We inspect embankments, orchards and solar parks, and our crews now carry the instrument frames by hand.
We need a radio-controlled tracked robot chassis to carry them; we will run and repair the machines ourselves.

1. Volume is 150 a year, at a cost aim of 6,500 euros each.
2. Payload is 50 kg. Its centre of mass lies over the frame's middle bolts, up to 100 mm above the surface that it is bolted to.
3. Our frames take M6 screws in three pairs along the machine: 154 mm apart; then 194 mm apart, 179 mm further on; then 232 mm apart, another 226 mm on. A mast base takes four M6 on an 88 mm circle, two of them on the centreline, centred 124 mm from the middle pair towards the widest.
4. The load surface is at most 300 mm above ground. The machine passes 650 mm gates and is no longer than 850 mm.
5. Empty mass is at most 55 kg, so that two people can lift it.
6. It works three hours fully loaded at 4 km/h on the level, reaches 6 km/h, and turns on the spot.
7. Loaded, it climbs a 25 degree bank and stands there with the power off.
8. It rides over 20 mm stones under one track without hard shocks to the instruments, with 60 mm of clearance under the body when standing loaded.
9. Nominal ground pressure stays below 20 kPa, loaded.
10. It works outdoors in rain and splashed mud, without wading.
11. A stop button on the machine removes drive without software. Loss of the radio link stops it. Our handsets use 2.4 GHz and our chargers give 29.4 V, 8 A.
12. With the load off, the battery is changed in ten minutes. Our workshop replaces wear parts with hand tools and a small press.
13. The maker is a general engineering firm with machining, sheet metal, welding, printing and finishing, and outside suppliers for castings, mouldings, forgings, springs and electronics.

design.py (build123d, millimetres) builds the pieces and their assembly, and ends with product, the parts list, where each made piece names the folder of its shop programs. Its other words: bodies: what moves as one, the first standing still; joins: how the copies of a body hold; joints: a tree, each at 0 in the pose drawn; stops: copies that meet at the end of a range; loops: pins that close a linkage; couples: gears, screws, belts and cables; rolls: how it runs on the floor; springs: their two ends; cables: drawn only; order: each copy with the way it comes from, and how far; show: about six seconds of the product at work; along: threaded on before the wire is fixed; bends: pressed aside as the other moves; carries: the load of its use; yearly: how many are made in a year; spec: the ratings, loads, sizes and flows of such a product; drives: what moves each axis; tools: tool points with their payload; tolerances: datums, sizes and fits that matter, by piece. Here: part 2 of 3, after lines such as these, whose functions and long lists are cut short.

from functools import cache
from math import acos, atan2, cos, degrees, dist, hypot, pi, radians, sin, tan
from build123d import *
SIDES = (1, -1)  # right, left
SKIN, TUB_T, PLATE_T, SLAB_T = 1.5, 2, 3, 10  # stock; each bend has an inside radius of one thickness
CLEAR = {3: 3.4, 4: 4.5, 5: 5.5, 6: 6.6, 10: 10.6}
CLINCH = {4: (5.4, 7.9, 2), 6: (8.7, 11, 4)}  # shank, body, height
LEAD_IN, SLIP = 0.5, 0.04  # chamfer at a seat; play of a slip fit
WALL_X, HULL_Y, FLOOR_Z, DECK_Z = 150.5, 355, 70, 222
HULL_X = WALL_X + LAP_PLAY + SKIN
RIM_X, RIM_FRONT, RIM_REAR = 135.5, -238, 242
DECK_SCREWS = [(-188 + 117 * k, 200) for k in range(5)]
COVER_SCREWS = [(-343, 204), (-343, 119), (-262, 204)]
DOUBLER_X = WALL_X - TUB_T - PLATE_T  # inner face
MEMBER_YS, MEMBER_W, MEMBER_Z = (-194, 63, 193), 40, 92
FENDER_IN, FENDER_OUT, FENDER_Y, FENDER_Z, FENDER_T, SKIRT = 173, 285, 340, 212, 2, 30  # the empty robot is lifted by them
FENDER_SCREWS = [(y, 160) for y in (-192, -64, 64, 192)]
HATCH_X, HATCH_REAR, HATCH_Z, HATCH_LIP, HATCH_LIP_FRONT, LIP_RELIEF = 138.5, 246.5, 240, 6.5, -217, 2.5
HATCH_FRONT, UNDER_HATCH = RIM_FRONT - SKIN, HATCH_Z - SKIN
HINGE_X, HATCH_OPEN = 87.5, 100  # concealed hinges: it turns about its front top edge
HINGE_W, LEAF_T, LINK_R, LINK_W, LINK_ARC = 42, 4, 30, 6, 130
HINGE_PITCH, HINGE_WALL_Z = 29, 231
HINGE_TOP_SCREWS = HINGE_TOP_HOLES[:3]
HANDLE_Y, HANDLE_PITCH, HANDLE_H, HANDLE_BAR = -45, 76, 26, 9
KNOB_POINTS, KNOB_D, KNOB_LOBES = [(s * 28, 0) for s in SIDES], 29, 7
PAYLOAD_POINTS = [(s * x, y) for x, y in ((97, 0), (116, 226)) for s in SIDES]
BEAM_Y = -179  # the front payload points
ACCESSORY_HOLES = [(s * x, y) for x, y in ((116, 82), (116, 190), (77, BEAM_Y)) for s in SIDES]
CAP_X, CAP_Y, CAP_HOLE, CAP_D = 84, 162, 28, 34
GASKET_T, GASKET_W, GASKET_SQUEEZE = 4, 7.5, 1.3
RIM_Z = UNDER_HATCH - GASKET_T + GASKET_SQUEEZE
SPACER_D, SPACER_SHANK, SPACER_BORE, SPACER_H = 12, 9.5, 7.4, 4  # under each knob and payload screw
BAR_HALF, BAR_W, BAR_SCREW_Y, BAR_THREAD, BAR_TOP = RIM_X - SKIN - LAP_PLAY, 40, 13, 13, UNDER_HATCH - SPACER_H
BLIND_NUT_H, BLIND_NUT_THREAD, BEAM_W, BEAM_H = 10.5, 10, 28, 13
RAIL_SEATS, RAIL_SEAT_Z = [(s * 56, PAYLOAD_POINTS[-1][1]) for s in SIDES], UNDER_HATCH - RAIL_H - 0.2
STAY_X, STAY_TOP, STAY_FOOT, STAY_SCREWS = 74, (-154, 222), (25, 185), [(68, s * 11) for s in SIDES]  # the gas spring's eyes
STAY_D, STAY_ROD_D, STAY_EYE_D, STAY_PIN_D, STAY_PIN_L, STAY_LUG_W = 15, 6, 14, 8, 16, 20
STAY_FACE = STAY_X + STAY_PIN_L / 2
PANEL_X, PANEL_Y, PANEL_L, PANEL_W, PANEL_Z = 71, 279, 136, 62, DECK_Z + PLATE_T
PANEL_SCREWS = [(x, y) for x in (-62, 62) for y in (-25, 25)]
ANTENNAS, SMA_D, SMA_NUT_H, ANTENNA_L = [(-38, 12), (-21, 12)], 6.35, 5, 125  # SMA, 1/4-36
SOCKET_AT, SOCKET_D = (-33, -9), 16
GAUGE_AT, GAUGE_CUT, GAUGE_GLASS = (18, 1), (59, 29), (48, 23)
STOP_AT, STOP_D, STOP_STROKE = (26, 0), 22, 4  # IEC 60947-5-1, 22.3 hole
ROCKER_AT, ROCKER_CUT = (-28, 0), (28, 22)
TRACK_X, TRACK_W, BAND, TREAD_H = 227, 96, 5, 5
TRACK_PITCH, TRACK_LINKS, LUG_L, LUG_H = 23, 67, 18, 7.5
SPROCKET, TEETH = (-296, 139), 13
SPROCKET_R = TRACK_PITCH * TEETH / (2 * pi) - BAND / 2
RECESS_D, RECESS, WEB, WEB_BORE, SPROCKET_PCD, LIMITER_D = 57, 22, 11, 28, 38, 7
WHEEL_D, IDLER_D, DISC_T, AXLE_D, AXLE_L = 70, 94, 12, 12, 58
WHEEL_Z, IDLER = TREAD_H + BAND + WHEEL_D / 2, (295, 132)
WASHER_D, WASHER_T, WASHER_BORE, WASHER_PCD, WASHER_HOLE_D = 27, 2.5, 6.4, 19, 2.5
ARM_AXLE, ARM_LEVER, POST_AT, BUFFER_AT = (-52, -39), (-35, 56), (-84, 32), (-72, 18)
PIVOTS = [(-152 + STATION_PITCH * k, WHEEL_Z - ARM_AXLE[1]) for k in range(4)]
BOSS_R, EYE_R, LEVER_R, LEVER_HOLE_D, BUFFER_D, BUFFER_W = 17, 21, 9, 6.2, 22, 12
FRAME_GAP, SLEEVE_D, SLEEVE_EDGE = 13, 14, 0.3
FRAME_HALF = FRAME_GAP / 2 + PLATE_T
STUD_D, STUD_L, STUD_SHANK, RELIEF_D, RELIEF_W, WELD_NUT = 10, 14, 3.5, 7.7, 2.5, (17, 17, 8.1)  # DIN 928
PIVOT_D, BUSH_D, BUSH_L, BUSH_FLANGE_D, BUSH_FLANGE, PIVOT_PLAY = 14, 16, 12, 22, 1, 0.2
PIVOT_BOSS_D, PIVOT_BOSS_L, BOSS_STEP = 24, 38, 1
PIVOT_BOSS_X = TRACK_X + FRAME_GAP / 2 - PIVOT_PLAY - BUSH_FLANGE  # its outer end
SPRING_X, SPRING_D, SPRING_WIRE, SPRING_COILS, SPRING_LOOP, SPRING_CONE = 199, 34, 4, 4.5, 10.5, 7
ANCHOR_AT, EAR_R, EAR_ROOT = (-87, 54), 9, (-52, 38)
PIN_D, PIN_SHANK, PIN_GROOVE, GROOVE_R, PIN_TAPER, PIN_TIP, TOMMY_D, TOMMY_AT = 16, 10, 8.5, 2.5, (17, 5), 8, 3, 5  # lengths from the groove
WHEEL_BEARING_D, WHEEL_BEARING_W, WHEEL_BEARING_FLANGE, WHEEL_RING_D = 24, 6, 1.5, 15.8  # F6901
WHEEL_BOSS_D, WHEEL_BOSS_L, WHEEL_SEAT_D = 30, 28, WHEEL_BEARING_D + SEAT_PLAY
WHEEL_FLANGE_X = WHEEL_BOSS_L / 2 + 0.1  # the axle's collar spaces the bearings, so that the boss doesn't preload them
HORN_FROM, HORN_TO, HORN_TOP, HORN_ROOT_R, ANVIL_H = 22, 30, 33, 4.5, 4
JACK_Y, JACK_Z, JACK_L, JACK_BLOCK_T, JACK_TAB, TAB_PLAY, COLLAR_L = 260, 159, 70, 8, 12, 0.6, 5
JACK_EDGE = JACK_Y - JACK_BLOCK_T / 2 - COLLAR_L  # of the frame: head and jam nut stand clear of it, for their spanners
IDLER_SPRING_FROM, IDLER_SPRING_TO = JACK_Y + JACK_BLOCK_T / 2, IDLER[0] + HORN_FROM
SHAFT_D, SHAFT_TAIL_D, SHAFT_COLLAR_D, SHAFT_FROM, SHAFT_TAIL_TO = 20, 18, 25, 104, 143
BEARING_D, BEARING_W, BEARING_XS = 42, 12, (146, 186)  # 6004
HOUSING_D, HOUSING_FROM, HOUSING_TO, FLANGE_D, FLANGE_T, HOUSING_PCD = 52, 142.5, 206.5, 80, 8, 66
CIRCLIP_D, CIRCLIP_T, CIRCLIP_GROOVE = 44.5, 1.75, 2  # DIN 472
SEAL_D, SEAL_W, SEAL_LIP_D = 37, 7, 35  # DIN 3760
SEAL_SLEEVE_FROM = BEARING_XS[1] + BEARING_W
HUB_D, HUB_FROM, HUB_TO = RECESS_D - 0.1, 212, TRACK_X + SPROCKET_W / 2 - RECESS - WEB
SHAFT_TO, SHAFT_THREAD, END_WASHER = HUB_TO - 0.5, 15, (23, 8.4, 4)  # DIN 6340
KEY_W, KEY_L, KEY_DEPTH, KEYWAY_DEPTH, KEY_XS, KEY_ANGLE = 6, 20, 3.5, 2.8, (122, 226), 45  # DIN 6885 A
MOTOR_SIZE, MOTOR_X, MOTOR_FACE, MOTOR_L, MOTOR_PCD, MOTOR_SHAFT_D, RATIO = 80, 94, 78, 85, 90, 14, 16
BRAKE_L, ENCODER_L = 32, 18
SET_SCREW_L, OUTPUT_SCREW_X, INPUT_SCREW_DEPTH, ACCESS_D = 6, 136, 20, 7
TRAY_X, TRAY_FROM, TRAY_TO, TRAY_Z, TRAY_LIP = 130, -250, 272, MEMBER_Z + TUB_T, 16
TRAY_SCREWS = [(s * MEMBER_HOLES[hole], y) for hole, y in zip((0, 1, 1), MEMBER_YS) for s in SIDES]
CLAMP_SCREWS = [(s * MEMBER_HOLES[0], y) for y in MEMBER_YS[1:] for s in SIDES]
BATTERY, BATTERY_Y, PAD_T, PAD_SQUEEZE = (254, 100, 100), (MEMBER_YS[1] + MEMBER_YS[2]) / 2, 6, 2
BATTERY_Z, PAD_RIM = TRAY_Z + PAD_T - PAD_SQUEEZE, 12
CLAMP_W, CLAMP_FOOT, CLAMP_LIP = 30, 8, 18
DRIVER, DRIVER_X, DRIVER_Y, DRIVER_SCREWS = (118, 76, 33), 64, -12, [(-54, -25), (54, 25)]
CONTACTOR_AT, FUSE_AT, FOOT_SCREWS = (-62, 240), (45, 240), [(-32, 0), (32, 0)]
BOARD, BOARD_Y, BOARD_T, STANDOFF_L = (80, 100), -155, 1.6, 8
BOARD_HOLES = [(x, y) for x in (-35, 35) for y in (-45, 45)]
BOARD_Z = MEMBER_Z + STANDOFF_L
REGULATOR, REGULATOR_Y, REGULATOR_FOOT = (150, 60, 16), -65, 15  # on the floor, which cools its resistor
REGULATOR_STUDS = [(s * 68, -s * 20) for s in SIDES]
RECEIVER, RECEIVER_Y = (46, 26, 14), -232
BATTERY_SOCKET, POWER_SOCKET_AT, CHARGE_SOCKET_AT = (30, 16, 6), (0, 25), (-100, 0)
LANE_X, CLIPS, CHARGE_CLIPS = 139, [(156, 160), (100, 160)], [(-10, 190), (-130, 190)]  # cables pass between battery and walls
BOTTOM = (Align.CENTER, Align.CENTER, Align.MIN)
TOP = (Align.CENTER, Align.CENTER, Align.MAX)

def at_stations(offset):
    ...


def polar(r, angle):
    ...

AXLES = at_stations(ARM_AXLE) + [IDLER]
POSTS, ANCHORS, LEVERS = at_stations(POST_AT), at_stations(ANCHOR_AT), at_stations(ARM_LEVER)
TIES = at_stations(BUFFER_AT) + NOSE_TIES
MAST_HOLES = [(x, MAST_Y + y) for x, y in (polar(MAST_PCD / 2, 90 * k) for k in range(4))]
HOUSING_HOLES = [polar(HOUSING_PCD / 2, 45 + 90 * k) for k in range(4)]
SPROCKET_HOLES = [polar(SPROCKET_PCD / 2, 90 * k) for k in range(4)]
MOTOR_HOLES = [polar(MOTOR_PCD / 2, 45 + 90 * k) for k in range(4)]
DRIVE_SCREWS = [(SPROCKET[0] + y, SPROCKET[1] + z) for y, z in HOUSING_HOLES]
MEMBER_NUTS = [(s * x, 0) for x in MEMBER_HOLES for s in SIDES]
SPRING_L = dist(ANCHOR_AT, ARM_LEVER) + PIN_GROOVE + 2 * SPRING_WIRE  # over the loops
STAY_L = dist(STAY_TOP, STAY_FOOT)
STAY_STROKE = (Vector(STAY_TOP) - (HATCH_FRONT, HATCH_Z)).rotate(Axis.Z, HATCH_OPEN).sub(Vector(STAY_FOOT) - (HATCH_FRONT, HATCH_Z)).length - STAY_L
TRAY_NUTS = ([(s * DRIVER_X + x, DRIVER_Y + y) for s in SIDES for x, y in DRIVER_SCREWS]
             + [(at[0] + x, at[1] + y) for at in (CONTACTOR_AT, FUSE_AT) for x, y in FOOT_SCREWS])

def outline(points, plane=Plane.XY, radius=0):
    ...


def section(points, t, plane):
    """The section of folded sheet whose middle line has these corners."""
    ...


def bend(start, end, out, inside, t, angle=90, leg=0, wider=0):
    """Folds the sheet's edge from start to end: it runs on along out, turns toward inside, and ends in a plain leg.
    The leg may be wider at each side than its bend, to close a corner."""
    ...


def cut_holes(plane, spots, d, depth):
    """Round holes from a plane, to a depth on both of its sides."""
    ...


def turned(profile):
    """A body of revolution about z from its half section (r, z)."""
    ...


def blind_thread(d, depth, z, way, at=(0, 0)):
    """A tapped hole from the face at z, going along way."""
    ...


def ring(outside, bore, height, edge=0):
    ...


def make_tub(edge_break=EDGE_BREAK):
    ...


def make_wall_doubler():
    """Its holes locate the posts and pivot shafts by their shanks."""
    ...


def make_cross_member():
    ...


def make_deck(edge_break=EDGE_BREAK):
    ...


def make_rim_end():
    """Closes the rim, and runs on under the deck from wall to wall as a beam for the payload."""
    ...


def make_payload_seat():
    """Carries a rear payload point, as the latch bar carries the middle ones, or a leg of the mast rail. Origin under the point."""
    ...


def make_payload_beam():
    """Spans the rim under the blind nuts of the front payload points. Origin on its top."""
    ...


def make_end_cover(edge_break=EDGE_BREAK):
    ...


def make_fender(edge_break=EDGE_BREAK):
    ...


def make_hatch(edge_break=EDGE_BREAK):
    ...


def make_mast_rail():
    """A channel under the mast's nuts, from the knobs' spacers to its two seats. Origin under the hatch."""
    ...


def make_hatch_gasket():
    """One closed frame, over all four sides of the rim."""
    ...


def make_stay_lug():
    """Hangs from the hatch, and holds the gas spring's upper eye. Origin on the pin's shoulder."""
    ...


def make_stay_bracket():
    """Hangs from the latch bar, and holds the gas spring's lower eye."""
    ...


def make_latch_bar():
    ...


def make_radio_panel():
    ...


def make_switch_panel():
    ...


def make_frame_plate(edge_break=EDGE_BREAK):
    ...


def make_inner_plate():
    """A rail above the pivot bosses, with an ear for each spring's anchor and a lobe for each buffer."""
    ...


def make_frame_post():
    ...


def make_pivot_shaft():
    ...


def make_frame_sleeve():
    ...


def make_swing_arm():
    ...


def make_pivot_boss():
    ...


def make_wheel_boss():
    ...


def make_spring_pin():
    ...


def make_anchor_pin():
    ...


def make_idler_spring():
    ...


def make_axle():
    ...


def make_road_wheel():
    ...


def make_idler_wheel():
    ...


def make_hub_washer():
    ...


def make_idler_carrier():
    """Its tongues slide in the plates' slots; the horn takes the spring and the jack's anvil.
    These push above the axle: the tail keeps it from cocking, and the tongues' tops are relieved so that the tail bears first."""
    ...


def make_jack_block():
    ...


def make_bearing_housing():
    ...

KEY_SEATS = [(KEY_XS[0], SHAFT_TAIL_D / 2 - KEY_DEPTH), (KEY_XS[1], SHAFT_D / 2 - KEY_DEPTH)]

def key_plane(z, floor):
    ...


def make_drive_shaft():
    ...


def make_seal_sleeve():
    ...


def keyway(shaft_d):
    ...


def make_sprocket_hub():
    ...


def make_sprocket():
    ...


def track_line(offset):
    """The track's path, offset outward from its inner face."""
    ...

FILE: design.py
@cache
def make_track():
    half, middle = TRACK_W / 2, track_line(BAND / 2)
    first = middle.param_at_point((SPROCKET[0] - SPROCKET_R - BAND / 2, SPROCKET[1], 0))
    spots = [(first + k / TRACK_LINKS) % 1 for k in range(TRACK_LINKS)]
    links = [Location(Plane(middle @ u, x_dir=middle % u, z_dir=(0, 0, 1))) for u in spots]  # x along the track, y inward
    top, tip = -BAND / 2 - TREAD_H, BAND / 2 + LUG_H - 3
    with BuildPart() as tread:
        extrude(outline([(-7, 0), (-3.5, top), (3.5, top), (7, 0)]), half, both=True)
        extrude(outline([(0, 1 - half), (-BAND / 2, 2 - half), (top, 12 - half), (top, half - 12), (-BAND / 2, half - 2), (0, half - 1)], Plane.YZ),
                8, both=True, mode=Mode.INTERSECT)
    with BuildPart() as lugs:
        with BuildSketch(Plane.XY.offset(-half), Plane.XY.offset(half - LUG_L)):
            with BuildLine():
                Polyline((-3, tip), (-4.5, 1), (4.5, 1), (3, tip))
                ThreePointArc((3, tip), (0, tip + 3), (-3, tip))
            make_face()
        extrude(amount=LUG_L, dir=(0, 0, 1))
    with BuildPart() as part:
        extrude(Face(track_line(BAND), [track_line(0)]), half, both=True)
        with Locations(links):
            add([tread.part, *lugs.solids()])
    return part.part


# ---------------------------------------------------------------- equipment

@cache
def make_tray():
    t, half, mid_z = TUB_T, TRAY_X - 2 * TUB_T, TRAY_Z - TUB_T / 2
    top, lip_from = Plane.XY.offset(mid_z), DRIVER_Y - DRIVER[1] / 2 - 20
    edge = [(60, TRAY_FROM), (60, lip_from - 40), (half, lip_from), (half, TRAY_TO)]
    with BuildPart() as part:
        extrude(outline(edge + [(-x, y) for x, y in edge[::-1]], top), t / 2, both=True)
        for s in SIDES:
            bend((s * half, lip_from, mid_z), (s * half, TRAY_TO, mid_z), (s, 0, 0), (0, 0, 1), t, leg=TRAY_LIP - 2 * t)
        cut_holes(top, TRAY_SCREWS + CLAMP_SCREWS, CLEAR[4], t)
        cut_holes(top, TRAY_NUTS, CLINCH[4][0], t)
        cut_holes(top, [(x, BOARD_Y + y) for x, y in BOARD_HOLES], 4.2, t)
    return part.part


@cache
def make_battery_pad():
    with BuildPart() as part:
        with BuildSketch():
            RectangleRounded(BATTERY[0] - 14, BATTERY[1] - 6, 5)
            offset(amount=-PAD_RIM, mode=Mode.SUBTRACT)
        extrude(amount=PAD_T)
    return part.part


@cache
def make_battery_clamp():
    """Origin under its screw; the battery lies toward +y."""
    t, side = TUB_T, BATTERY_Y - BATTERY[1] / 2 - MEMBER_YS[1]
    top = BATTERY_Z + BATTERY[2] - TRAY_Z + t / 2
    with BuildPart() as part:
        extrude(section([(-CLAMP_FOOT, t / 2), (side - t / 2, t / 2), (side - t / 2, top), (side + CLAMP_LIP, top)], t, Plane.YZ), CLAMP_W / 2, both=True)
        with BuildSketch():
            SlotOverall(CLEAR[4] + 2, CLEAR[4], rotation=90)  # set against the pack
        extrude(amount=t, mode=Mode.SUBTRACT)
    return part.part


@cache
def make_control_board():
    with BuildPart() as part:
        with BuildSketch():
            Rectangle(*BOARD)
            with Locations(BOARD_HOLES):
                Circle(1.6, mode=Mode.SUBTRACT)
        extrude(amount=BOARD_T)
    return part.part


# ---------------------------------------------------------------- bought: fasteners and bearings

@cache
def make_cap_screw(d, length):
    head, key = {3: (5.5, 2.5), 4: (7, 3), 5: (8.5, 4), 6: (10, 5), 8: (13, 6)}[d]
    with BuildPart() as part:
        turned([(0, -length), (0.4 * d, -length), (d / 2, 0.1 * d - length), (d / 2, 0), (head / 2, 0), (head / 2, 0.9 * d), (0.45 * head, d), (0, d)])
        with BuildSketch(Plane.XY.offset(d)):
            RegularPolygon(key / 2, 6, major_radius=False)
        extrude(amount=-0.55 * d, mode=Mode.SUBTRACT)
    return part.part


@cache
def make_shoulder_screw():
    """ISO 7379, z = 0 on the shoulder's end."""
    r = (STAY_PIN_D - SLIP) / 2
    with BuildPart() as part:
        turned([(0, -11), (3, -11), (3, 0), (r, 0), (r, STAY_PIN_L), (6.5, STAY_PIN_L), (6.5, STAY_PIN_L + 5.5), (0, STAY_PIN_L + 5.5)])
        with BuildSketch(Plane.XY.offset(STAY_PIN_L + 5.5)):
            RegularPolygon(2, 6, major_radius=False)
        extrude(amount=-3, mode=Mode.SUBTRACT)
    return part.part


@cache
def make_jack_screw():
    with BuildPart() as part:
        with BuildSketch():
            RegularPolygon(5, 6, major_radius=False)
        extrude(amount=4)
        Cylinder(3, JACK_L, align=TOP)
    return part.part


@cache
def make_nut(d, flats_across, height, collar=0):
    with BuildPart() as part:
        with BuildSketch():
            RegularPolygon(flats_across / 2, 6, major_radius=False)
        extrude(amount=height)
        if collar:
            Cylinder(0.45 * flats_across, height + collar, align=BOTTOM)
        Hole(d / 2)
    return part.part


@cache
def make_set_screw():
    with BuildPart() as part:
        Cylinder(2.5, SET_SCREW_L, align=TOP)
        with BuildSketch():
            RegularPolygon(1.25, 6, major_radius=False)
        extrude(amount=-2.5, mode=Mode.SUBTRACT)
    return part.part


@cache
def make_clinch_nut(d):
    shank, body, height = CLINCH[d]
    with BuildPart() as part:
        Cylinder(body / 2, height, align=BOTTOM)
        Cylinder(shank / 2, 0.9, align=TOP)
        Hole(d / 2)
    return part.part


@cache
def make_blind_nut():
    """z = 0 under the sheet; it is closed at its far end."""
    shank, body, _ = CLINCH[6]
    with BuildPart() as part:
        Cylinder(body / 2, BLIND_NUT_H, align=BOTTOM)
        Cylinder(shank / 2, SKIN, align=TOP)
        blind_thread(6, BLIND_NUT_THREAD, -SKIN, 1)
    return part.part


@cache
def make_weld_nut():
    with BuildPart() as part:
        Box(*WELD_NUT, align=BOTTOM)
        chamfer(part.edges().filter_by(Axis.Z), 2)
        Hole(STUD_D / 2)
    return part.part


@cache
def make_clinch_stud():
    with BuildPart() as part:
        Cylinder(2, 12, align=BOTTOM)
    return part.part


@cache
def make_access_plug():
    with BuildPart() as part:
        Cylinder(ACCESS_D / 2 + 0.5, 5, align=TOP)
        chamfer(part.edges().sort_by(Axis.Z)[0], 1)
        Cylinder(ACCESS_D / 2 + 1.5, 1.5, align=BOTTOM)
    return part.part


def flanged(outside, bore, length, flange_d, flange_t):
    """A bush or bearing ring that sinks length below z = 0, its flange above."""
    with BuildPart() as part:
        Cylinder(outside / 2, length, align=TOP)
        Cylinder(flange_d / 2, flange_t, align=BOTTOM)
        Hole(bore / 2)
    return part.part


@cache
def make_hatch_spacer():
    return flanged(SPACER_SHANK, SPACER_BORE, SKIN, SPACER_D, SPACER_H)


@cache
def make_pivot_bush():
    return flanged(BUSH_D + 0.04, PIVOT_D + 0.04, BUSH_L - BUSH_FLANGE, BUSH_FLANGE_D, BUSH_FLANGE)  # ISO 3547, for an H7 bore


@cache
def make_wheel_bearing_outer():
    return flanged(WHEEL_BEARING_D, WHEEL_RING_D + 0.1, WHEEL_BEARING_W - WHEEL_BEARING_FLANGE, 26.5, WHEEL_BEARING_FLANGE)


@cache
def make_wheel_bearing_inner():
    return flanged(WHEEL_RING_D, AXLE_D, WHEEL_BEARING_W - WHEEL_BEARING_FLANGE, WHEEL_RING_D, WHEEL_BEARING_FLANGE)


@cache
def make_arm_spring():
    """Its ends are coned down to small closed loops, which bend far less than a hook of the coils' size."""
    w, r, neck, start = SPRING_WIRE, SPRING_D / 2, SPRING_LOOP / 2 + 1, SPRING_LOOP + SPRING_WIRE + 1
    half = [(r, start + SPRING_CONE), (neck, start), (neck - w, start), (neck - w, start + w / 2), (r - w, start + SPRING_CONE + w / 2)]
    with BuildPart() as part:
        turned(half + [(x, SPRING_L - z) for x, z in half[::-1]])
        with Locations([(0, 0, z) for z in (SPRING_LOOP / 2 + w, SPRING_L - SPRING_LOOP / 2 - w)]):
            Torus((SPRING_LOOP + w) / 2, w / 2, rotation=(90, 0, 0))
    return part.part


@cache
def make_circlip():
    with BuildPart() as part:
        add(ring(CIRCLIP_D, BEARING_D - 4.5, CIRCLIP_T))
        Box(CIRCLIP_D, 9, 4 * CIRCLIP_T, align=(Align.MIN, Align.CENTER, Align.CENTER), mode=Mode.SUBTRACT)
    return part.part


@cache
def make_shaft_seal():
    r, lip = SEAL_D / 2 + 0.1, SHAFT_COLLAR_D / 2 - 0.2  # DIN 3760: oversize outside, the lip tight on its sleeve
    with BuildPart() as part:
        turned([(r, 0), (r, SEAL_W), (lip + 1, SEAL_W), (lip, 2.5), (lip, 1.5), (lip + 2, 1.5), (lip + 2.5, SEAL_W - 1.5), (r - 1.5, SEAL_W - 1.5), (r - 1.5, 0)])
    return part.part


@cache
def make_key():
    with BuildPart() as part:
        with BuildSketch():
            SlotOverall(KEY_L, KEY_W)
        extrude(amount=KEY_W)
    return part.part


# ---------------------------------------------------------------- bought: gearmotor

REDUCER_DEPTH, REDUCER_HUB_D, REDUCER_SHAFT_D, REDUCER_BELL_D, PILOT_D, MOTOR_FLANGE_T, MOTOR_SHAFT_L = 92, 34, 26, 74, 60, 8, 30
INPUT_PLANE = Plane((0, 0, MOTOR_X), x_dir=(0, 0, 1), z_dir=(1, 0, 0))


@cache
def make_reducer_case():
    """Output along z as in the drive, input along x."""
    with BuildPart() as part:
        with BuildSketch(Plane.XY.offset(DOUBLER_X)):
            RectangleRounded(MOTOR_SIZE, MOTOR_SIZE, 8)
        extrude(amount=-REDUCER_DEPTH)
        with BuildSketch(INPUT_PLANE):
            Circle(REDUCER_BELL_D / 2)
        extrude(amount=MOTOR_FACE)
        with BuildSketch(INPUT_PLANE.offset(MOTOR_FACE)):
            RectangleRounded(MOTOR_SIZE, MOTOR_SIZE, 6)
        extrude(amount=-12)
        face = Plane.XY.offset(DOUBLER_X)
        cut_holes(face, [(0, 0)], HOUSING_D + 0.04, 4)
        cut_holes(face, [(0, 0)], REDUCER_HUB_D + 0.1, REDUCER_DEPTH - 8)
        cut_holes(face, HOUSING_HOLES, 6, 15)
        cut_holes(INPUT_PLANE.offset(MOTOR_FACE), [(0, 0)], PILOT_D + 0.04, 4)
        cut_holes(INPUT_PLANE.offset(MOTOR_FACE), [(0, 0)], REDUCER_SHAFT_D + 0.1, MOTOR_FACE)
        cut_holes(INPUT_PLANE.offset(MOTOR_FACE), MOTOR_HOLES, 5, 12)
        cut_holes(Plane.XZ, [(0, OUTPUT_SCREW_X), (MOTOR_FACE - INPUT_SCREW_DEPTH, MOTOR_X)], ACCESS_D, MOTOR_SIZE)  # ways in to the set screws
    return part.part


@cache
def make_reducer_output():
    with BuildPart() as part:
        with Locations((0, 0, DOUBLER_X - REDUCER_DEPTH + 8.1)):
            add(ring(REDUCER_HUB_D, SHAFT_TAIL_D, REDUCER_DEPTH - 13))
        keyway(SHAFT_TAIL_D)
        cut_holes(Plane((*polar(REDUCER_HUB_D / 2, KEY_ANGLE), OUTPUT_SCREW_X), z_dir=polar(1, KEY_ANGLE)), [(0, 0)], 5, REDUCER_HUB_D / 2)
    return part.part


@cache
def make_reducer_input():
    """z = 0 on the motor's face, as for the motor's parts."""
    with BuildPart() as part:
        with Locations((0, 0, -5)):
            Cylinder(REDUCER_SHAFT_D / 2, MOTOR_FACE - 5 - REDUCER_HUB_D / 2 - 1, align=TOP)
        Cylinder(MOTOR_SHAFT_D / 2, MOTOR_SHAFT_L + 2, align=TOP, mode=Mode.SUBTRACT)
        cut_holes(Plane.YZ.offset(REDUCER_SHAFT_D / 2), [(0, -INPUT_SCREW_DEPTH)], 5, REDUCER_SHAFT_D / 2)
    return part.part


ROTOR_D, ROTOR_FROM, ROTOR_TO, ROTOR_TAIL_D, SHAFT_FLAT = 42, 16, 70, 12, 0.8


@cache
def make_motor_stator():
    with BuildPart() as part:
        with BuildSketch():
            RectangleRounded(MOTOR_SIZE, MOTOR_SIZE, 6)
        extrude(amount=MOTOR_FLANGE_T)
        Cylinder(MOTOR_SIZE / 2 - 1, MOTOR_L, align=BOTTOM)
        Cylinder(PILOT_D / 2, 3, align=TOP)
        Hole(MOTOR_SHAFT_D / 2 + 0.05)
        cut_holes(Plane.XY.offset((ROTOR_FROM + ROTOR_TO) / 2), [(0, 0)], ROTOR_D + 1, (ROTOR_TO - ROTOR_FROM) / 2 + 0.1)
        cut_holes(Plane.XY, MOTOR_HOLES, CLEAR[5], MOTOR_FLANGE_T)
        with Locations((MOTOR_SIZE / 2 - 3, 0, MOTOR_L - 22)):
            Box(15, 30, 26, align=(Align.MIN, Align.CENTER, Align.CENTER))  # socket for phases and Hall sensors
    return part.part


@cache
def make_motor_rotor():
    r, end = MOTOR_SHAFT_D / 2, MOTOR_L + BRAKE_L + ENCODER_L - 6
    with BuildPart() as part:
        turned([(0, -MOTOR_SHAFT_L), (r, -MOTOR_SHAFT_L), (r, ROTOR_FROM), (ROTOR_D / 2, ROTOR_FROM), (ROTOR_D / 2, ROTOR_TO), (r, ROTOR_TO),
                (r, MOTOR_L), (ROTOR_TAIL_D / 2, MOTOR_L), (ROTOR_TAIL_D / 2, end), (0, end)])
        with Locations((r - SHAFT_FLAT, 0, -MOTOR_SHAFT_L)):
            Box(r, r, 18, align=(Align.MIN, Align.CENTER, Align.MIN), mode=Mode.SUBTRACT)
    return part.part


def tail_unit(d, start, length, bore_depth):
    with BuildPart() as part:
        with Locations((0, 0, start)):
            Cylinder(d / 2, length, align=BOTTOM)
            chamfer(part.edges().sort_by(Axis.Z)[-1], 2)
            Cylinder(ROTOR_TAIL_D / 2 + 0.5, bore_depth, align=BOTTOM, mode=Mode.SUBTRACT)
        with Locations((d / 2 - 3, 0, start + length / 2)):
            Box(9, 14, 10, align=(Align.MIN, Align.CENTER, Align.CENTER))  # keyed socket
    return part.part


@cache
def make_motor_brake():
    return tail_unit(70, MOTOR_L, BRAKE_L, BRAKE_L)


@cache
def make_motor_encoder():
    return tail_unit(44, MOTOR_L + BRAKE_L, ENCODER_L, ENCODER_L - 4)


# ---------------------------------------------------------------- bought: fittings

def hinge_link(play=0):
    with BuildSketch(Plane.YZ) as sketch:
        with BuildLine():
            CenterArc((0, 0), LINK_R, -6, 6 - LINK_ARC)
        trace(line_width=LEAF_T + play)
    return sketch.sketch


@cache
def make_hinge_base():
    """Origin on the hatch's axis."""
    face, top = RIM_FRONT + SKIN - HATCH_FRONT, -SKIN - LEAF_T - 0.2
    with BuildPart() as part:
        with BuildSketch(Plane.YZ):
            Circle(LINK_R + LEAF_T + 1)
            with Locations((face, top)):
                Rectangle(2 * LINK_R, 2 * LINK_R, align=(Align.MIN, Align.MAX), mode=Mode.INTERSECT)
        extrude(amount=LINK_W, both=True)
        with Locations((0, face, top)):
            Box(HINGE_W, LEAF_T, 10, align=(Align.CENTER, Align.MIN, Align.MAX))
        extrude(hinge_link(0.2), LINK_W / 2 + 0.1, both=True, mode=Mode.SUBTRACT)
        cut_holes(Plane.XZ.offset(-face), [(s * HINGE_PITCH / 2, HINGE_WALL_Z - HATCH_Z) for s in SIDES], 4, LEAF_T)
    return part.part


@cache
def make_hinge_leaf():
    front = GASKET_W + 2 * LEAD_IN
    with BuildPart() as part:
        with Locations((0, front, -SKIN)):
            Box(HINGE_W, LINK_R + LEAF_T - front, LEAF_T, align=(Align.CENTER, Align.MIN, Align.MAX))
        extrude(hinge_link(), LINK_W / 2, both=True)
        cut_holes(Plane.XY.offset(-SKIN), [(x, y - HATCH_FRONT) for x, y in HINGE_TOP_SCREWS], 4, LEAF_T)
    return part.part


STAY_MOUTH, STAY_GUIDE, STAY_BORE, PISTON_L = 16, 28, 12, 8


def stay_eye(z):
    with Locations((0, 0, z)):
        Cylinder(STAY_EYE_D / 2, STAY_PIN_L - 0.4, rotation=(0, 90, 0))
        Cylinder(STAY_PIN_D / 2 + 0.02, STAY_PIN_L, rotation=(0, 90, 0), mode=Mode.SUBTRACT)


@cache
def make_stay_rod():
    """Origin in the lower eye, as for the tube. The piston meets the tube's guide when the hatch is open."""
    r, piston, z = STAY_ROD_D / 2, STAY_BORE / 2 - 0.05, STAY_GUIDE + STAY_STROKE
    with BuildPart() as part:
        turned([(0, 0), (r, 0), (r, z), (piston, z), (piston, z + PISTON_L), (0, z + PISTON_L)])
        stay_eye(0)
    return part.part


@cache
def make_stay_tube():
    r, rod, bore, end = STAY_D / 2, STAY_ROD_D / 2, STAY_BORE / 2, STAY_L - STAY_EYE_D
    with BuildPart() as part:
        turned([(rod + 0.05, STAY_MOUTH), (r, STAY_MOUTH), (r, end), (rod + 1, end + 3), (rod + 1, STAY_L), (0, STAY_L), (0, end - 2), (bore, end - 2),
                (bore, STAY_GUIDE), (rod + 0.05, STAY_GUIDE)])
        stay_eye(STAY_L)
    return part.part


@cache
def make_handle():
    half, high = HANDLE_PITCH / 2, HANDLE_H - HANDLE_BAR / 2
    with BuildPart() as part:
        with BuildLine(Plane.XZ) as bow:
            FilletPolyline((-half, 0), (-half, high), (half, high), (half, 0), radius=11)
        with BuildSketch():
            with Locations((-half, 0)):
                RectangleRounded(HANDLE_BAR, HANDLE_BAR + 1, 2)
        sweep(path=bow.wire())
        cut_holes(Plane.XY, [(s * half, 0) for s in SIDES], 4, 9)
    return part.part


KNOB_STUD_L = 16


@cache
def make_knob():
    with BuildPart() as part:
        with BuildSketch(Plane.XY.offset(3)) as star:
            Circle(KNOB_D / 2)
            with PolarLocations(KNOB_D / 2 + 1.5, KNOB_LOBES):
                Circle(4.5, mode=Mode.SUBTRACT)
            fillet(star.vertices(), 1.2)
        extrude(amount=7)
        Cylinder(7, 3, align=BOTTOM)
        Cylinder(3, KNOB_STUD_L, align=TOP)
    return part.part


@cache
def make_blanking_cap():
    r = CAP_HOLE / 2 - 0.05
    with BuildPart() as part:
        turned([(0, 1.2), (CAP_D / 2 - 2, 1.2), (CAP_D / 2, 0.4), (CAP_D / 2, 0), (r, 0), (r, -SKIN), (r + 0.5, -SKIN), (r - 0.5, -6),
                (r - 1.2, -6), (r - 1.2, 0), (0, 0)])
    return part.part


@cache
def make_antenna():
    with BuildPart() as part:
        turned([(SMA_D / 2, 0), (5, 0), (5.5, 1), (5.5, 7), (4.8, 8), (4.8, 22), (4, 23), (4, 25), (5, 26), (5, 45), (3.8, ANTENNA_L - 8),
                (4.2, ANTENNA_L - 6), (3.6, ANTENNA_L - 2), (1.8, ANTENNA_L), (0, ANTENNA_L), (0, 6), (SMA_D / 2, 6)])
    return part.part


@cache
def make_antenna_socket():
    """z = 0 on the panel's face, as for all that the panels carry."""
    with BuildPart() as part:
        turned([(0, SMA_NUT_H + 5), (SMA_D / 2, SMA_NUT_H + 5), (SMA_D / 2, -PLATE_T), (5, -PLATE_T), (5, -PLATE_T - 2), (2, -PLATE_T - 2), (2, -14), (0, -14)])
    return part.part


def snap_in(cut, bezel, height, depth):
    """The case of a device that clips into a panel's window."""
    half = cut[0] / 2 - 0.1
    Box(*bezel, height, align=BOTTOM)
    Box(2 * half, cut[1] - 0.2, depth, align=TOP)
    for s in SIDES:
        extrude(outline([(s * half, -PLATE_T), (s * (half + 0.6), -PLATE_T), (s * half, -PLATE_T - 5)], Plane.XZ), 4, both=True)

@cache
def make_battery_gauge():
    with BuildPart() as part:
        snap_in(GAUGE_CUT, (61, 33), 2.5, 13)
        with Locations((0, 0, 2.5)):
            Box(GAUGE_GLASS[0] - 2, GAUGE_GLASS[1] - 2, 1, align=TOP, mode=Mode.SUBTRACT)
        add(make_gauge_display(), mode=Mode.SUBTRACT)
    return part.part


@cache
def make_gauge_display():
    with BuildPart() as part:
        with Locations((0, 0, 1)):
            Box(*GAUGE_GLASS, 1, align=BOTTOM)
    return part.part


@cache
def make_charging_socket():
    r = SOCKET_D / 2
    with BuildPart() as part:
        turned([(0, 2), (11, 2), (12, 1), (12, 0), (r, 0), (r, -14), (5, -14), (5, -20), (0, -20)])
    return part.part


@cache
def make_switch_case():
    with BuildPart() as part:
        snap_in(ROCKER_CUT, (32, 25), 2, 22)
        with Locations((0, 0, 2)):
            Box(25, 19, 4, align=TOP, mode=Mode.SUBTRACT)
    return part.part


@cache
def make_switch_rocker():
    with BuildPart() as part:
        extrude(outline([(-12.5, -2), (12.5, -2), (12.5, 3), (0, 3.5), (-12.5, 6)], Plane.XZ), 9.5, both=True)
    return part.part


@cache
def make_stop_switch():
    r = STOP_D / 2
    with BuildPart() as part:
        turned([(0, 6), (6.05, 6), (6.05, 16), (4.05, 16), (4.05, 18), (14, 18), (14, 5), (15, 5), (15, 0), (r, 0), (r, -18), (10, -18), (10, -42), (0, -42)])
    return part.part


@cache
def make_stop_button():
    with BuildPart() as part:
        turned([(0, 6 + STOP_STROKE), (6, 6 + STOP_STROKE), (6, 16), (4, 16), (4, 24), (15.5, 24), (15.5, 7), (18.5, 7), (18.5, 26), (23, 27),
                (24, 29), (24, 32), (22, 34.5), (12, 36), (0, 36)])
    return part.part


# ---------------------------------------------------------------- bought: electrics

@cache
def make_battery():
    with BuildPart() as part:
        Box(*BATTERY, align=BOTTOM)
        fillet(part.edges(), 3)
        with Locations([(*at, BATTERY[2]) for at in (POWER_SOCKET_AT, CHARGE_SOCKET_AT)]):
            Box(*BATTERY_SOCKET, align=BOTTOM)  # XT90 power socket, fused charging socket
    return part.part


@cache
def make_motor_driver():
    length, width, height = DRIVER
    with BuildPart() as part:
        Box(length, width, 3, align=BOTTOM)
        Box(length - 22, width - 24, height, align=BOTTOM)
        with Locations([(0, s * (width / 2 - 6), 3) for s in SIDES]):
            Box(80, 12, 14, align=BOTTOM)  # plug-in terminals: motor and signals, supply
        cut_holes(Plane.XY, DRIVER_SCREWS, CLEAR[4], 3)
    return part.part


STUD_X, CONTACTOR_H, FUSE_H = 14, 52, 20


@cache
def make_contactor():
    with BuildPart() as part:
        with BuildSketch():
            SlotOverall(78, 22)
        extrude(amount=3)
        Cylinder(22, CONTACTOR_H, align=BOTTOM)
        with Locations([(s * STUD_X, 0, CONTACTOR_H) for s in SIDES]):
            Cylinder(4, 10, align=BOTTOM)
        with Locations((0, -21, 30)):
            Box(14, 10, 10)  # coil socket
        cut_holes(Plane.XY, FOOT_SCREWS, CLEAR[4], 3)
    return part.part


@cache
def make_fuse_block():
    with BuildPart() as part:
        Box(78, 40, 3, align=BOTTOM)
        Box(50, 40, FUSE_H, align=BOTTOM)
        with Locations([(s * STUD_X, u * 10, FUSE_H) for s in SIDES for u in SIDES]):
            Cylinder(4, 10, align=BOTTOM)
        cut_holes(Plane.XY, FOOT_SCREWS, CLEAR[4], 3)
    return part.part


@cache
def make_shunt_regulator():
    length, width, height = REGULATOR
    with BuildPart() as part:
        Box(length, width, 3, align=BOTTOM)
        Box(length - 2 * REGULATOR_FOOT, width, height, align=BOTTOM)
        cut_holes(Plane.XY, REGULATOR_STUDS, CLEAR[4], 3)
    return part.part


@cache
def make_receiver():
    with BuildPart() as part:
        Box(*RECEIVER, align=BOTTOM)
        fillet(part.edges().filter_by(Axis.Z), 3)
    return part.part


@cache
def make_cable_clip():
    with BuildPart() as part:
        Box(20, 44, 1.5, align=BOTTOM)
        with BuildSketch(Plane.YZ):
            with Locations((0, 8)):
                RectangleRounded(40, 15, 3)
                RectangleRounded(37, 12, 1.5, mode=Mode.SUBTRACT)
            with Locations((0, 15)):
                Rectangle(1.5, 4, mode=Mode.SUBTRACT)
        extrude(amount=3, both=True)
    return part.part


# ---------------------------------------------------------------- places; right side first

def across(x, y, z, way=1):
    """Local z runs along way * x, local x along y."""
    return Location(Plane((x, y, z), x_dir=(0, 1, 0), z_dir=(way, 0, 0)))


def along(x, y, z, way=1):
    """Local z runs along way * y, local x points up."""
    return Location(Plane((x, y, z), x_dir=(0, 0, 1), z_dir=(0, way, 0)))


def hanging(x, y, z):
    return Location((x, y, z), (180, 0, 0))


def on_sides(x, spots, way=1):
    """At x from the middle of the hull; way 1 faces outward."""
    return [across(s * x, y, z, s * way) for s in SIDES for y, z in spots]


def on_faces(half, spots):
    """Back to back about the middle of each track, outer face first."""
    return [across(s * (TRACK_X + way * half), y, z, s * way) for s in SIDES for y, z in spots for way in (1, -1)]


def in_frame(spots):
    return [across(s * TRACK_X, y, z) for s in SIDES for y, z in spots]


def spring_place(s, pivot):
    way = (Vector(0, *ARM_LEVER) - Vector(0, *ANCHOR_AT)).normalized()
    return Plane(Vector(s * SPRING_X, *pivot) + Vector(0, *ANCHOR_AT) - way * (PIN_GROOVE / 2 + SPRING_WIRE), x_dir=way.cross(Vector(1, 0, 0)), z_dir=way)


DRIVES = on_sides(0, [SPROCKET])
KEYED = [at * Rot(0, 0, KEY_ANGLE + turn) for at, turn in zip(DRIVES, (0, 180))]
MOTORS = [along(s * MOTOR_X, SPROCKET[0] + MOTOR_FACE, SPROCKET[1]) for s in SIDES]
SET_SCREWS = [(OUTPUT_SCREW_X, 0, (SHAFT_TAIL_D - SLIP) / 2), (MOTOR_X, MOTOR_FACE - INPUT_SCREW_DEPTH, MOTOR_SHAFT_D / 2 - SHAFT_FLAT)]
ACCESS = [(x, SPROCKET[0] + y, d / 2) for (x, y, _), d in zip(SET_SCREWS, (MOTOR_SIZE, REDUCER_BELL_D))]
HINGES = [Pos(s * HINGE_X, HATCH_FRONT, HATCH_Z) for s in SIDES]
STAY = Plane((STAY_X, *STAY_FOOT), x_dir=(1, 0, 0), z_dir=Vector(0, *STAY_TOP) - Vector(0, *STAY_FOOT))
RADIO, SWITCHES = Pos(-PANEL_X, -PANEL_Y, PANEL_Z), Pos(PANEL_X, PANEL_Y, PANEL_Z)
BEARING_SEATS = on_faces(WHEEL_FLANGE_X, AXLES)
BUSH_SEATS = [across(s * (PIVOT_BOSS_X - PIVOT_BOSS_L * (way < 0)), y, z, s * way) for s in SIDES for y, z in PIVOTS for way in (1, -1)]
JACKS = [along(s * TRACK_X, JACK_Y, JACK_Z, -1) for s in SIDES]

if __name__ == "__main__":
    drive_inner, drive_outer = ring(27, SHAFT_D, BEARING_W), ring(BEARING_D, 27.1, BEARING_W)
    buffer, tie, standoff = ring(BUFFER_D, CLINCH[6][0], BUFFER_W), ring(CLINCH[6][0], 6, PLATE_T + FRAME_GAP), ring(4.2, 3, STANDOFF_L)
    nylon_washer, end_washer = ring(12, 6.4, 1.6), ring(*END_WASHER)
    collar, limiter = ring(12, 6.4, COLLAR_L), ring(LIMITER_D + 0.1, CLEAR[5], WEB)
    assembly = Compound(children=[
        Location() * make_tub(),  # Tub-1
        *[Pos(s * (DOUBLER_X + PLATE_T / 2), 0, 0) * make_wall_doubler() for s in SIDES],  # Wall doubler
        *[at * make_weld_nut() for at in on_sides(DOUBLER_X, PIVOTS + POSTS, -1)],  # Post nut
        *[Pos(0, y, 0) * make_cross_member() for y in MEMBER_YS],  # Cross member
        *[hanging(x, y, MEMBER_Z - TUB_T) * make_clinch_nut(4) for y in MEMBER_YS for x, _ in MEMBER_NUTS],  # Member nut
        *[at * make_clinch_nut(6) for at in on_sides(WALL_X - TUB_T, DECK_SCREWS + COVER_SCREWS + FENDER_SCREWS, -1)],  # Wall nut
        Location() * make_deck(),  # Deck-1
        Pos(0, RIM_REAR, RIM_Z) * make_rim_end(),  # Rim end-1
        *[Pos(x, y, BAR_TOP) * make_payload_seat() for x, y in PAYLOAD_POINTS[2:]],  # Payload seat
        *[Pos(x, y, RAIL_SEAT_Z) * make_payload_seat() for x, y in RAIL_SEATS],  # Payload seat
        Pos(0, BEAM_Y, UNDER_HATCH - BLIND_NUT_H) * make_payload_beam(),  # Payload beam-1
        *[hanging(x, y, BAR_TOP - TUB_T) * make_clinch_nut(6) for x, y in PAYLOAD_POINTS[2:]],  # Payload nut
        Location() * make_end_cover(),  # End cover-1
        *[at * make_cap_screw(6, 10) for at in on_sides(HULL_X, DECK_SCREWS + COVER_SCREWS)],  # Hull screw, thread lock
        *[Rot(0, 0, angle) * make_fender() for angle in (0, 180)],  # Fender
        *[at * make_cap_screw(6, 10) for at in on_sides(WALL_X + FENDER_T, FENDER_SCREWS)],  # Fender screw, thread lock

        Location() * make_hatch(),  # Hatch-1
        Pos(0, 0, UNDER_HATCH) * make_mast_rail(),  # Mast rail-1
        *[hanging(x, y, UNDER_HATCH) * make_blind_nut() for x, y in ACCESSORY_HOLES + MAST_HOLES],  # Blind nut
        Pos(0, 0, UNDER_HATCH - GASKET_T) * make_hatch_gasket(),  # Hatch gasket-1
        *[at * make_hinge_base() for at in HINGES],  # Hinge base
        *[at * make_hinge_leaf() for at in HINGES],  # Hinge leaf
        *[Pos(s * HINGE_X + x, y, HATCH_Z) * make_cap_screw(4, 6) for s in SIDES for x, y in HINGE_TOP_SCREWS],  # Hinge screw, thread lock
        *[along(s * HINGE_X + u * HINGE_PITCH / 2, RIM_FRONT, HINGE_WALL_Z, -1) * make_cap_screw(4, 6) for s in SIDES for u in SIDES],  # Hinge screw, thread lock
        Pos(0, HANDLE_Y, HATCH_Z) * make_handle(),  # Handle-1
        *[hanging(s * HANDLE_PITCH / 2, HANDLE_Y, UNDER_HATCH) * make_cap_screw(4, 8) for s in SIDES],  # Handle screw, thread lock
        Pos(STAY_FACE, *STAY_TOP) * make_stay_lug(),  # Stay lug-1
        Location() * make_stay_bracket(),  # Stay bracket-1
        *[hanging(x, y, BAR_TOP - SLAB_T - PLATE_T) * make_cap_screw(4, 10) for x, y in STAY_SCREWS],  # Bracket screw, thread lock
        Location(STAY) * make_stay_rod(),  # Gas spring rod-1
        Location(STAY) * make_stay_tube(),  # Gas spring tube-1
        *[across(STAY_FACE, y, z, -1) * make_shoulder_screw() for y, z in (STAY_TOP, STAY_FOOT)],  # Stay pin
        *[across(STAY_FACE + t, *at) * make_nut(6, 10, 5.2, 1.8) for at, t in ((STAY_TOP, TUB_T), (STAY_FOOT, PLATE_T))],  # Stay nut
        *[hanging(x, y, UNDER_HATCH) * make_hatch_spacer() for x, y in PAYLOAD_POINTS + KNOB_POINTS],  # Hatch spacer
        *[Pos(x, y, HATCH_Z) * make_cap_screw(6, 16) for x, y in PAYLOAD_POINTS],  # Payload screw, thread lock
        *[Pos(s * CAP_X, CAP_Y, HATCH_Z) * make_blanking_cap() for s in SIDES],  # Blanking cap
        *[Pos(x, y, HATCH_Z + 1.6) * make_knob() for x, y in KNOB_POINTS],  # Latch knob
        *[Pos(x, y, HATCH_Z) * nylon_washer for x, y in KNOB_POINTS],  # Knob washer
        Pos(0, 0, BAR_TOP - SLAB_T / 2) * make_latch_bar(),  # Latch bar-1
        *[at * make_cap_screw(4, 12) for at in on_sides(RIM_X, [(s * BAR_SCREW_Y, BAR_TOP - SLAB_T / 2) for s in SIDES])],  # Bar screw, thread lock

        RADIO * Pos(0, 0, -PLATE_T) * make_radio_panel(),  # Radio panel-1
        SWITCHES * Pos(0, 0, -PLATE_T) * make_switch_panel(),  # Switch panel-1
        *[at * Pos(x, y, 0) * make_cap_screw(4, 8) for at in (RADIO, SWITCHES) for x, y in PANEL_SCREWS],  # Panel screw, thread lock
        *[at * hanging(x, y, -PLATE_T - SKIN) * make_clinch_nut(4) for at in (RADIO, SWITCHES) for x, y in PANEL_SCREWS],  # Panel nut
        *[RADIO * Pos(x, y, 0) * make_antenna_socket() for x, y in ANTENNAS],  # Antenna socket
        *[RADIO * Pos(x, y, 0) * make_nut(SMA_D, 9, SMA_NUT_H) for x, y in ANTENNAS],  # Antenna nut
        *[RADIO * Pos(x, y, SMA_NUT_H) * make_antenna() for x, y in ANTENNAS],  # Antenna
        RADIO * Pos(*GAUGE_AT) * make_battery_gauge(),  # Battery gauge-1
        RADIO * Pos(*GAUGE_AT) * make_gauge_display(),  # Gauge display-1
        RADIO * Pos(*SOCKET_AT) * make_charging_socket(),  # Charging socket-1
        RADIO * hanging(*SOCKET_AT, -PLATE_T) * make_nut(SOCKET_D, 19, 3),  # Socket nut-1
        SWITCHES * Pos(*ROCKER_AT) * make_switch_case(),  # Main switch-1
        SWITCHES * Pos(*ROCKER_AT) * make_switch_rocker(),  # Switch rocker-1
        SWITCHES * Pos(*STOP_AT) * make_stop_switch(),  # Emergency stop switch-1
        SWITCHES * Pos(*STOP_AT) * make_stop_button(),  # Emergency stop button-1
        SWITCHES * hanging(*STOP_AT, -PLATE_T) * make_nut(STOP_D, 26, 5),  # Stop nut-1

        *[at * make_frame_post() for at in on_sides(WALL_X, POSTS)],  # Frame post
        *[at * make_pivot_shaft() for at in on_sides(WALL_X, PIVOTS)],  # Pivot shaft
        *[across(s * (TRACK_X + FRAME_HALF - PLATE_T / 2), 0, 0) * make_frame_plate() for s in SIDES],  # Frame plate
        *[across(s * (TRACK_X - FRAME_HALF + PLATE_T / 2), 0, 0) * make_inner_plate() for s in SIDES],  # Inner plate
        *[at * make_frame_sleeve() for at in on_sides(TRACK_X - FRAME_GAP / 2, POSTS)],  # Frame sleeve
        *[at * tie for at in on_sides(TRACK_X - FRAME_HALF, TIES)],  # Frame tie
        *[at * make_cap_screw(6, 16) for at in on_sides(TRACK_X + FRAME_HALF, PIVOTS + POSTS + TIES)],  # Frame screw, thread lock
        *[at * buffer for at in on_sides(TRACK_X - BUFFER_W / 2, at_stations(BUFFER_AT))],  # Bump buffer
        *[at * make_swing_arm() for at in in_frame(PIVOTS)],  # Swing arm
        *[at * make_pivot_boss() for at in on_sides(PIVOT_BOSS_X, PIVOTS, -1)],  # Pivot boss
        *[at * make_wheel_boss() for at in on_sides(TRACK_X + WHEEL_BOSS_L / 2, AXLES[:4], -1)],  # Wheel boss
        *[at * make_pivot_bush() for at in BUSH_SEATS],  # Pivot bush
        *[at * make_spring_pin() for at in on_sides(TRACK_X - SLAB_T / 2, LEVERS, -1)],  # Spring pin
        *[at * make_cap_screw(6, 20) for at in on_sides(TRACK_X + SLAB_T / 2, LEVERS)],  # Lever screw, thread lock
        *[at * make_anchor_pin() for at in on_sides(TRACK_X - FRAME_HALF, ANCHORS, -1)],  # Anchor pin
        *[at * make_cap_screw(6, 12) for at in on_sides(TRACK_X - FRAME_GAP / 2, ANCHORS)],  # Anchor screw, thread lock
        *[Location(spring_place(s, pivot)) * make_arm_spring() for s in SIDES for pivot in PIVOTS],  # Arm spring
        *[at * make_wheel_bearing_outer() for at in BEARING_SEATS],  # Wheel bearing outer ring
        *[at * make_wheel_bearing_inner() for at in BEARING_SEATS],  # Wheel bearing inner ring
        *[at * make_axle() for at in in_frame(AXLES)],  # Axle
        *[at * make_road_wheel() for at in on_faces(AXLE_L / 2, AXLES[:4])],  # Road wheel
        *[at * make_idler_wheel() for at in on_faces(AXLE_L / 2, [IDLER])],  # Idler wheel
        *[at * make_hub_washer() for at in on_faces(AXLE_L / 2, AXLES)],  # Hub washer
        *[at * make_cap_screw(6, 12) for at in on_faces(AXLE_L / 2 + WASHER_T, AXLES)],  # Hub screw, thread lock
        *[at * make_idler_carrier() for at in in_frame([IDLER])],  # Idler carrier
        *[Location((s * TRACK_X, JACK_Y, JACK_Z), (90, 0, 0)) * make_jack_block() for s in SIDES],  # Jack block
        *[at * Pos(0, 0, JACK_Y + JACK_L + ANVIL_H - IDLER_SPRING_TO) * make_jack_screw() for at in JACKS],  # Jack screw
        *[at * Pos(0, 0, JACK_Y - JACK_EDGE) * make_nut(6, 10, 3) for at in JACKS],  # Jack jam nut
        *[at * Pos(0, 0, JACK_BLOCK_T / 2) * collar for at in JACKS],  # Jack spacer
        *[along(s * TRACK_X, IDLER_SPRING_TO, JACK_Z, -1) * make_cap_screw(4, 8) for s in SIDES],  # Anvil screw, thread lock
        *[along(s * TRACK_X, IDLER_SPRING_FROM, JACK_Z) * make_idler_spring() for s in SIDES],  # Idler spring
        *[at * make_track() for at in in_frame([(0, 0)])],  # Track

        *[at * make_bearing_housing() for at in DRIVES],  # Bearing housing
        *[at * make_cap_screw(6, 25) for at in on_sides(WALL_X + FLANGE_T, DRIVE_SCREWS)],  # Housing screw, thread lock
        *[at * Pos(0, 0, x) * drive_outer for at in DRIVES for x in BEARING_XS],  # Drive bearing outer ring
        *[at * Pos(0, 0, x) * drive_inner for at in DRIVES for x in BEARING_XS],  # Drive bearing inner ring
        *[at * Pos(0, 0, BEARING_XS[0] - CIRCLIP_T - 0.1) * make_circlip() for at in DRIVES],  # Circlip
        *[at * Pos(0, 0, HOUSING_TO - SEAL_W) * make_shaft_seal() for at in DRIVES],  # Shaft seal
        *[at * make_drive_shaft() for at in KEYED],  # Drive shaft
        *[at * Location(key_plane(*seat)) * make_key() for at in KEYED for seat in KEY_SEATS],  # Shaft key
        *[at * Pos(0, 0, SEAL_SLEEVE_FROM) * make_seal_sleeve() for at in DRIVES],  # Seal sleeve
        *[at * Pos(0, 0, HUB_FROM) * make_sprocket_hub() for at in KEYED],  # Sprocket hub
        *[at * Pos(0, 0, HUB_TO) * end_washer for at in DRIVES],  # Shaft end washer
        *[at * Pos(0, 0, HUB_TO + END_WASHER[2]) * make_cap_screw(8, 16) for at in DRIVES],  # Shaft end screw, thread lock
        *[at * Pos(0, 0, TRACK_X) * make_sprocket() for at in DRIVES],  # Sprocket
        *[at * Pos(x, y, HUB_TO) * limiter for at in DRIVES for x, y in SPROCKET_HOLES],  # Compression limiter
        *[at * Pos(x, y, HUB_TO + WEB) * make_cap_screw(5, 20) for at in DRIVES for x, y in SPROCKET_HOLES],  # Sprocket screw, thread lock
        *[at * make_reducer_case() for at in DRIVES],  # Reducer case
        *[at * make_reducer_output() for at in KEYED],  # Reducer output
        *[at * make_reducer_input() for at in MOTORS],  # Reducer input
        *[at * make_motor_stator() for at in MOTORS],  # Motor stator
        *[at * make_motor_rotor() for at in MOTORS],  # Motor rotor
        *[at * make_motor_brake() for at in MOTORS],  # Motor brake
        *[at * make_motor_encoder() for at in MOTORS],  # Motor encoder
        *[at * Pos(x, y, MOTOR_FLANGE_T) * make_cap_screw(5, 16) for at in MOTORS for x, y in MOTOR_HOLES],  # Motor screw, thread lock
        *[Pos(s * x, SPROCKET[0] + y, SPROCKET[1] + r + SET_SCREW_L) * make_set_screw() for s in SIDES for x, y, r in SET_SCREWS],  # Set screw, thread lock
        *[at * make_access_plug() for s in SIDES for x, y, r in ACCESS for at in (Pos(s * x, y, SPROCKET[1] + r), hanging(s * x, y, SPROCKET[1] - r))],  # Access plug

        Pos(0, REGULATOR_Y, FLOOR_Z + TUB_T) * make_shunt_regulator(),  # Shunt regulator-1
        *[Pos(x, REGULATOR_Y + y, FLOOR_Z) * make_clinch_stud() for x, y in REGULATOR_STUDS],  # Regulator stud
        *[Pos(x, REGULATOR_Y + y, FLOOR_Z + TUB_T + 3) * make_nut(4, 7, 3.2, 1.8) for x, y in REGULATOR_STUDS],  # Regulator nut
        Location() * make_tray(),  # Tray-1
        *[Pos(x, y, TRAY_Z) * make_cap_screw(4, 8) for x, y in TRAY_SCREWS],  # Tray screw, thread lock
        *[hanging(x, y, MEMBER_Z) * make_clinch_nut(4) for x, y in TRAY_NUTS],  # Tray nut
        *[Pos(x, y, TRAY_Z + 3) * make_cap_screw(4, 8) for x, y in TRAY_NUTS],  # Equipment screw, thread lock
        *[Pos(x, y, TRAY_Z + TUB_T) * make_cap_screw(4, 10) for x, y in CLAMP_SCREWS],  # Clamp screw, thread lock
        Pos(0, BATTERY_Y, TRAY_Z) * make_battery_pad(),  # Battery pad-1
        Pos(0, BATTERY_Y, BATTERY_Z) * make_battery(),  # Battery-1
        *[Location((x, y, TRAY_Z), 180 * (y > BATTERY_Y)) * make_battery_clamp() for x, y in CLAMP_SCREWS],  # Battery clamp
        *[Pos(s * DRIVER_X, DRIVER_Y, TRAY_Z) * make_motor_driver() for s in SIDES],  # Motor driver
        Pos(*CONTACTOR_AT, TRAY_Z) * make_contactor(),  # Contactor-1
        Pos(*FUSE_AT, TRAY_Z) * make_fuse_block(),  # Fuse block-1
        Pos(0, RECEIVER_Y, TRAY_Z) * make_receiver(),  # Radio receiver-1
        Pos(0, BOARD_Y, BOARD_Z) * make_control_board(),  # Control board-1
        *[Pos(x, BOARD_Y + y, MEMBER_Z) * standoff for x, y in BOARD_HOLES],  # Board standoff
        *[Pos(x, BOARD_Y + y, BOARD_Z + BOARD_T) * make_cap_screw(3, 6) for x, y in BOARD_HOLES],  # Board screw, thread lock
        *[at * make_cable_clip() for at in on_sides(WALL_X - TUB_T, CLIPS, -1)],  # Cable clip
        *[across(TUB_T - WALL_X, y, z) * make_cable_clip() for y, z in CHARGE_CLIPS],  # Cable clip
    ])

# ---------------------------------------------------------------- product

UP, DOWN, AFT, FORE = [0, 0, 1], [0, 0, -1], [0, 1, 0], [0, -1, 0]
BLACK, BLACK_PLASTIC, ANODISED, BRIGHT, GOLD = "#2e2e33 paint", "#303034 plastic", "#26262a anodised", "stainless steel", "brass"


def full(name):
    """The vehicle shakes: screws go in with thread lock, the payload's with a reusable patch. The jack has its jam nut."""
    return f"{name}, thread lock" if name.endswith(" screw") and name != "Jack screw" else name


def copy(name, index):
    """The name of a copy, counted from 0."""
    return f"{full(name)}-{index + 1}"


def copies(name, first, count=1, step=1):
    return [copy(name, first + k * step) for k in range(count)]


def put(what, way=None, travel=30, **how):
    return {"put": what, **({"from": way, "travel": travel} if way else {}), **how}


def made(folder, material, finish, **more):
    return {"folder": folder, "material": material, "finish": finish, **more}


def bought(name, material, grams, finish, **more):
    return {"bought": name, "material": material, "grams": grams, "finish": finish, **more}


def standard(name):
    return {"bought": name, "finish": BRIGHT}


def thread(d, pitch, start, end, male=False):
    return {"male": male, "d": d, "pitch": pitch, "from": list(start), "to": list(end)}


MOTOR = "brushless servo motor 24 V 300 W, 0.95 N m at 3000 rpm, 6000 rpm top, with Hall sensors, thermistor, 24 V brake 0.9 N m and 1024-line encoder"
REDUCER = f"right-angle planetary gearbox {RATIO}:1, size 80, keyed hollow output"
WHEEL_BEARING, HINGE = "flanged ball bearing F6901-2RS C3 12 x 24 x 6", "concealed multi-link hinge, opens 120 degrees"
GAS_SPRING = "gas spring 6/15, 50 N, stroke 120, with bushed eyes"
STOP, ROCKER, GAUGE = "emergency stop 22 mm, latching, normally closed, 24 V 6 A", "rocker switch 24 V 16 A", "battery gauge 24 V 0.1 W"
SMA_PITCH = 25.4 / 36

pieces = {
    "Tub": made("tub", "steel DC01", BLACK),
    "Wall doubler": made("wall_doubler", "mild steel S235", BLACK),
    "Cross member": made("cross_member", "steel DC01", BLACK),
    "Deck": made("deck", "steel DC01", BLACK),
    "Rim end": made("rim_end", "steel DC01", BLACK),
    "Payload seat": made("payload_seat", "steel DC01", BLACK),
    "Payload beam": made("payload_beam", "steel DC01", BLACK),
    "End cover": made("end_cover", "steel DC01", BLACK),
    "Fender": made("fender", "structural steel S355", BLACK),
    "Hatch": made("hatch", "steel DC01", BLACK),
    "Mast rail": made("mast_rail", "steel DC01", BLACK),
    "Stay lug": made("stay_lug", "steel DC01", BLACK),
    "Stay bracket": made("stay_bracket", "mild steel S235", "zinc steel"),
    "Hatch gasket": made("hatch_gasket", "foam", "black foam"),  # self-adhesive closed-cell EPDM sponge, as the battery's pad
    "Latch bar": made("latch_bar", "aluminium 6061-T6", "aluminium"),
    "Radio panel": made("radio_panel", "aluminium 5052-H32", "aluminium"),
    "Switch panel": made("switch_panel", "aluminium 5052-H32", "aluminium"),
    "Frame plate": made("frame_plate", "structural steel S355", BLACK),
    "Inner plate": made("inner_plate", "structural steel S355", BLACK),
    "Pivot shaft": made("pivot_shaft", "stainless steel 303", BRIGHT),
    "Frame post": made("frame_post", "steel C45", "blackened steel"),  # zinc plate, passivated black
    "Frame sleeve": made("frame_sleeve", "stainless steel 303", BRIGHT),
    "Swing arm": made("swing_arm", "aluminium 6061-T6", ANODISED),
    "Pivot boss": made("pivot_boss", "aluminium 6061-T6", ANODISED),
    "Wheel boss": made("wheel_boss", "aluminium 6061-T6", ANODISED),
    "Anchor pin": made("anchor_pin", "stainless steel 303", BRIGHT),
    "Spring pin": made("spring_pin", "stainless steel 303", BRIGHT),
    "Idler spring": made("idler_spring", "spring steel", "zinc steel"),
    "Axle": made("axle", "stainless steel 303", BRIGHT),
    "Road wheel": made("road_wheel", "acetal (POM)", BLACK_PLASTIC),
    "Idler wheel": made("idler_wheel", "acetal (POM)", BLACK_PLASTIC),
    "Hub washer": made("hub_washer", "aluminium 6061-T6", "aluminium"),
    "Idler carrier": made("idler_carrier", "aluminium 6061-T6", ANODISED),
    "Jack block": made("jack_block", "mild steel S235", "zinc steel"),
    "Bearing housing": made("bearing_housing", "aluminium 6061-T6", ANODISED),
    "Drive shaft": made("drive_shaft", "steel C45", "zinc steel"),
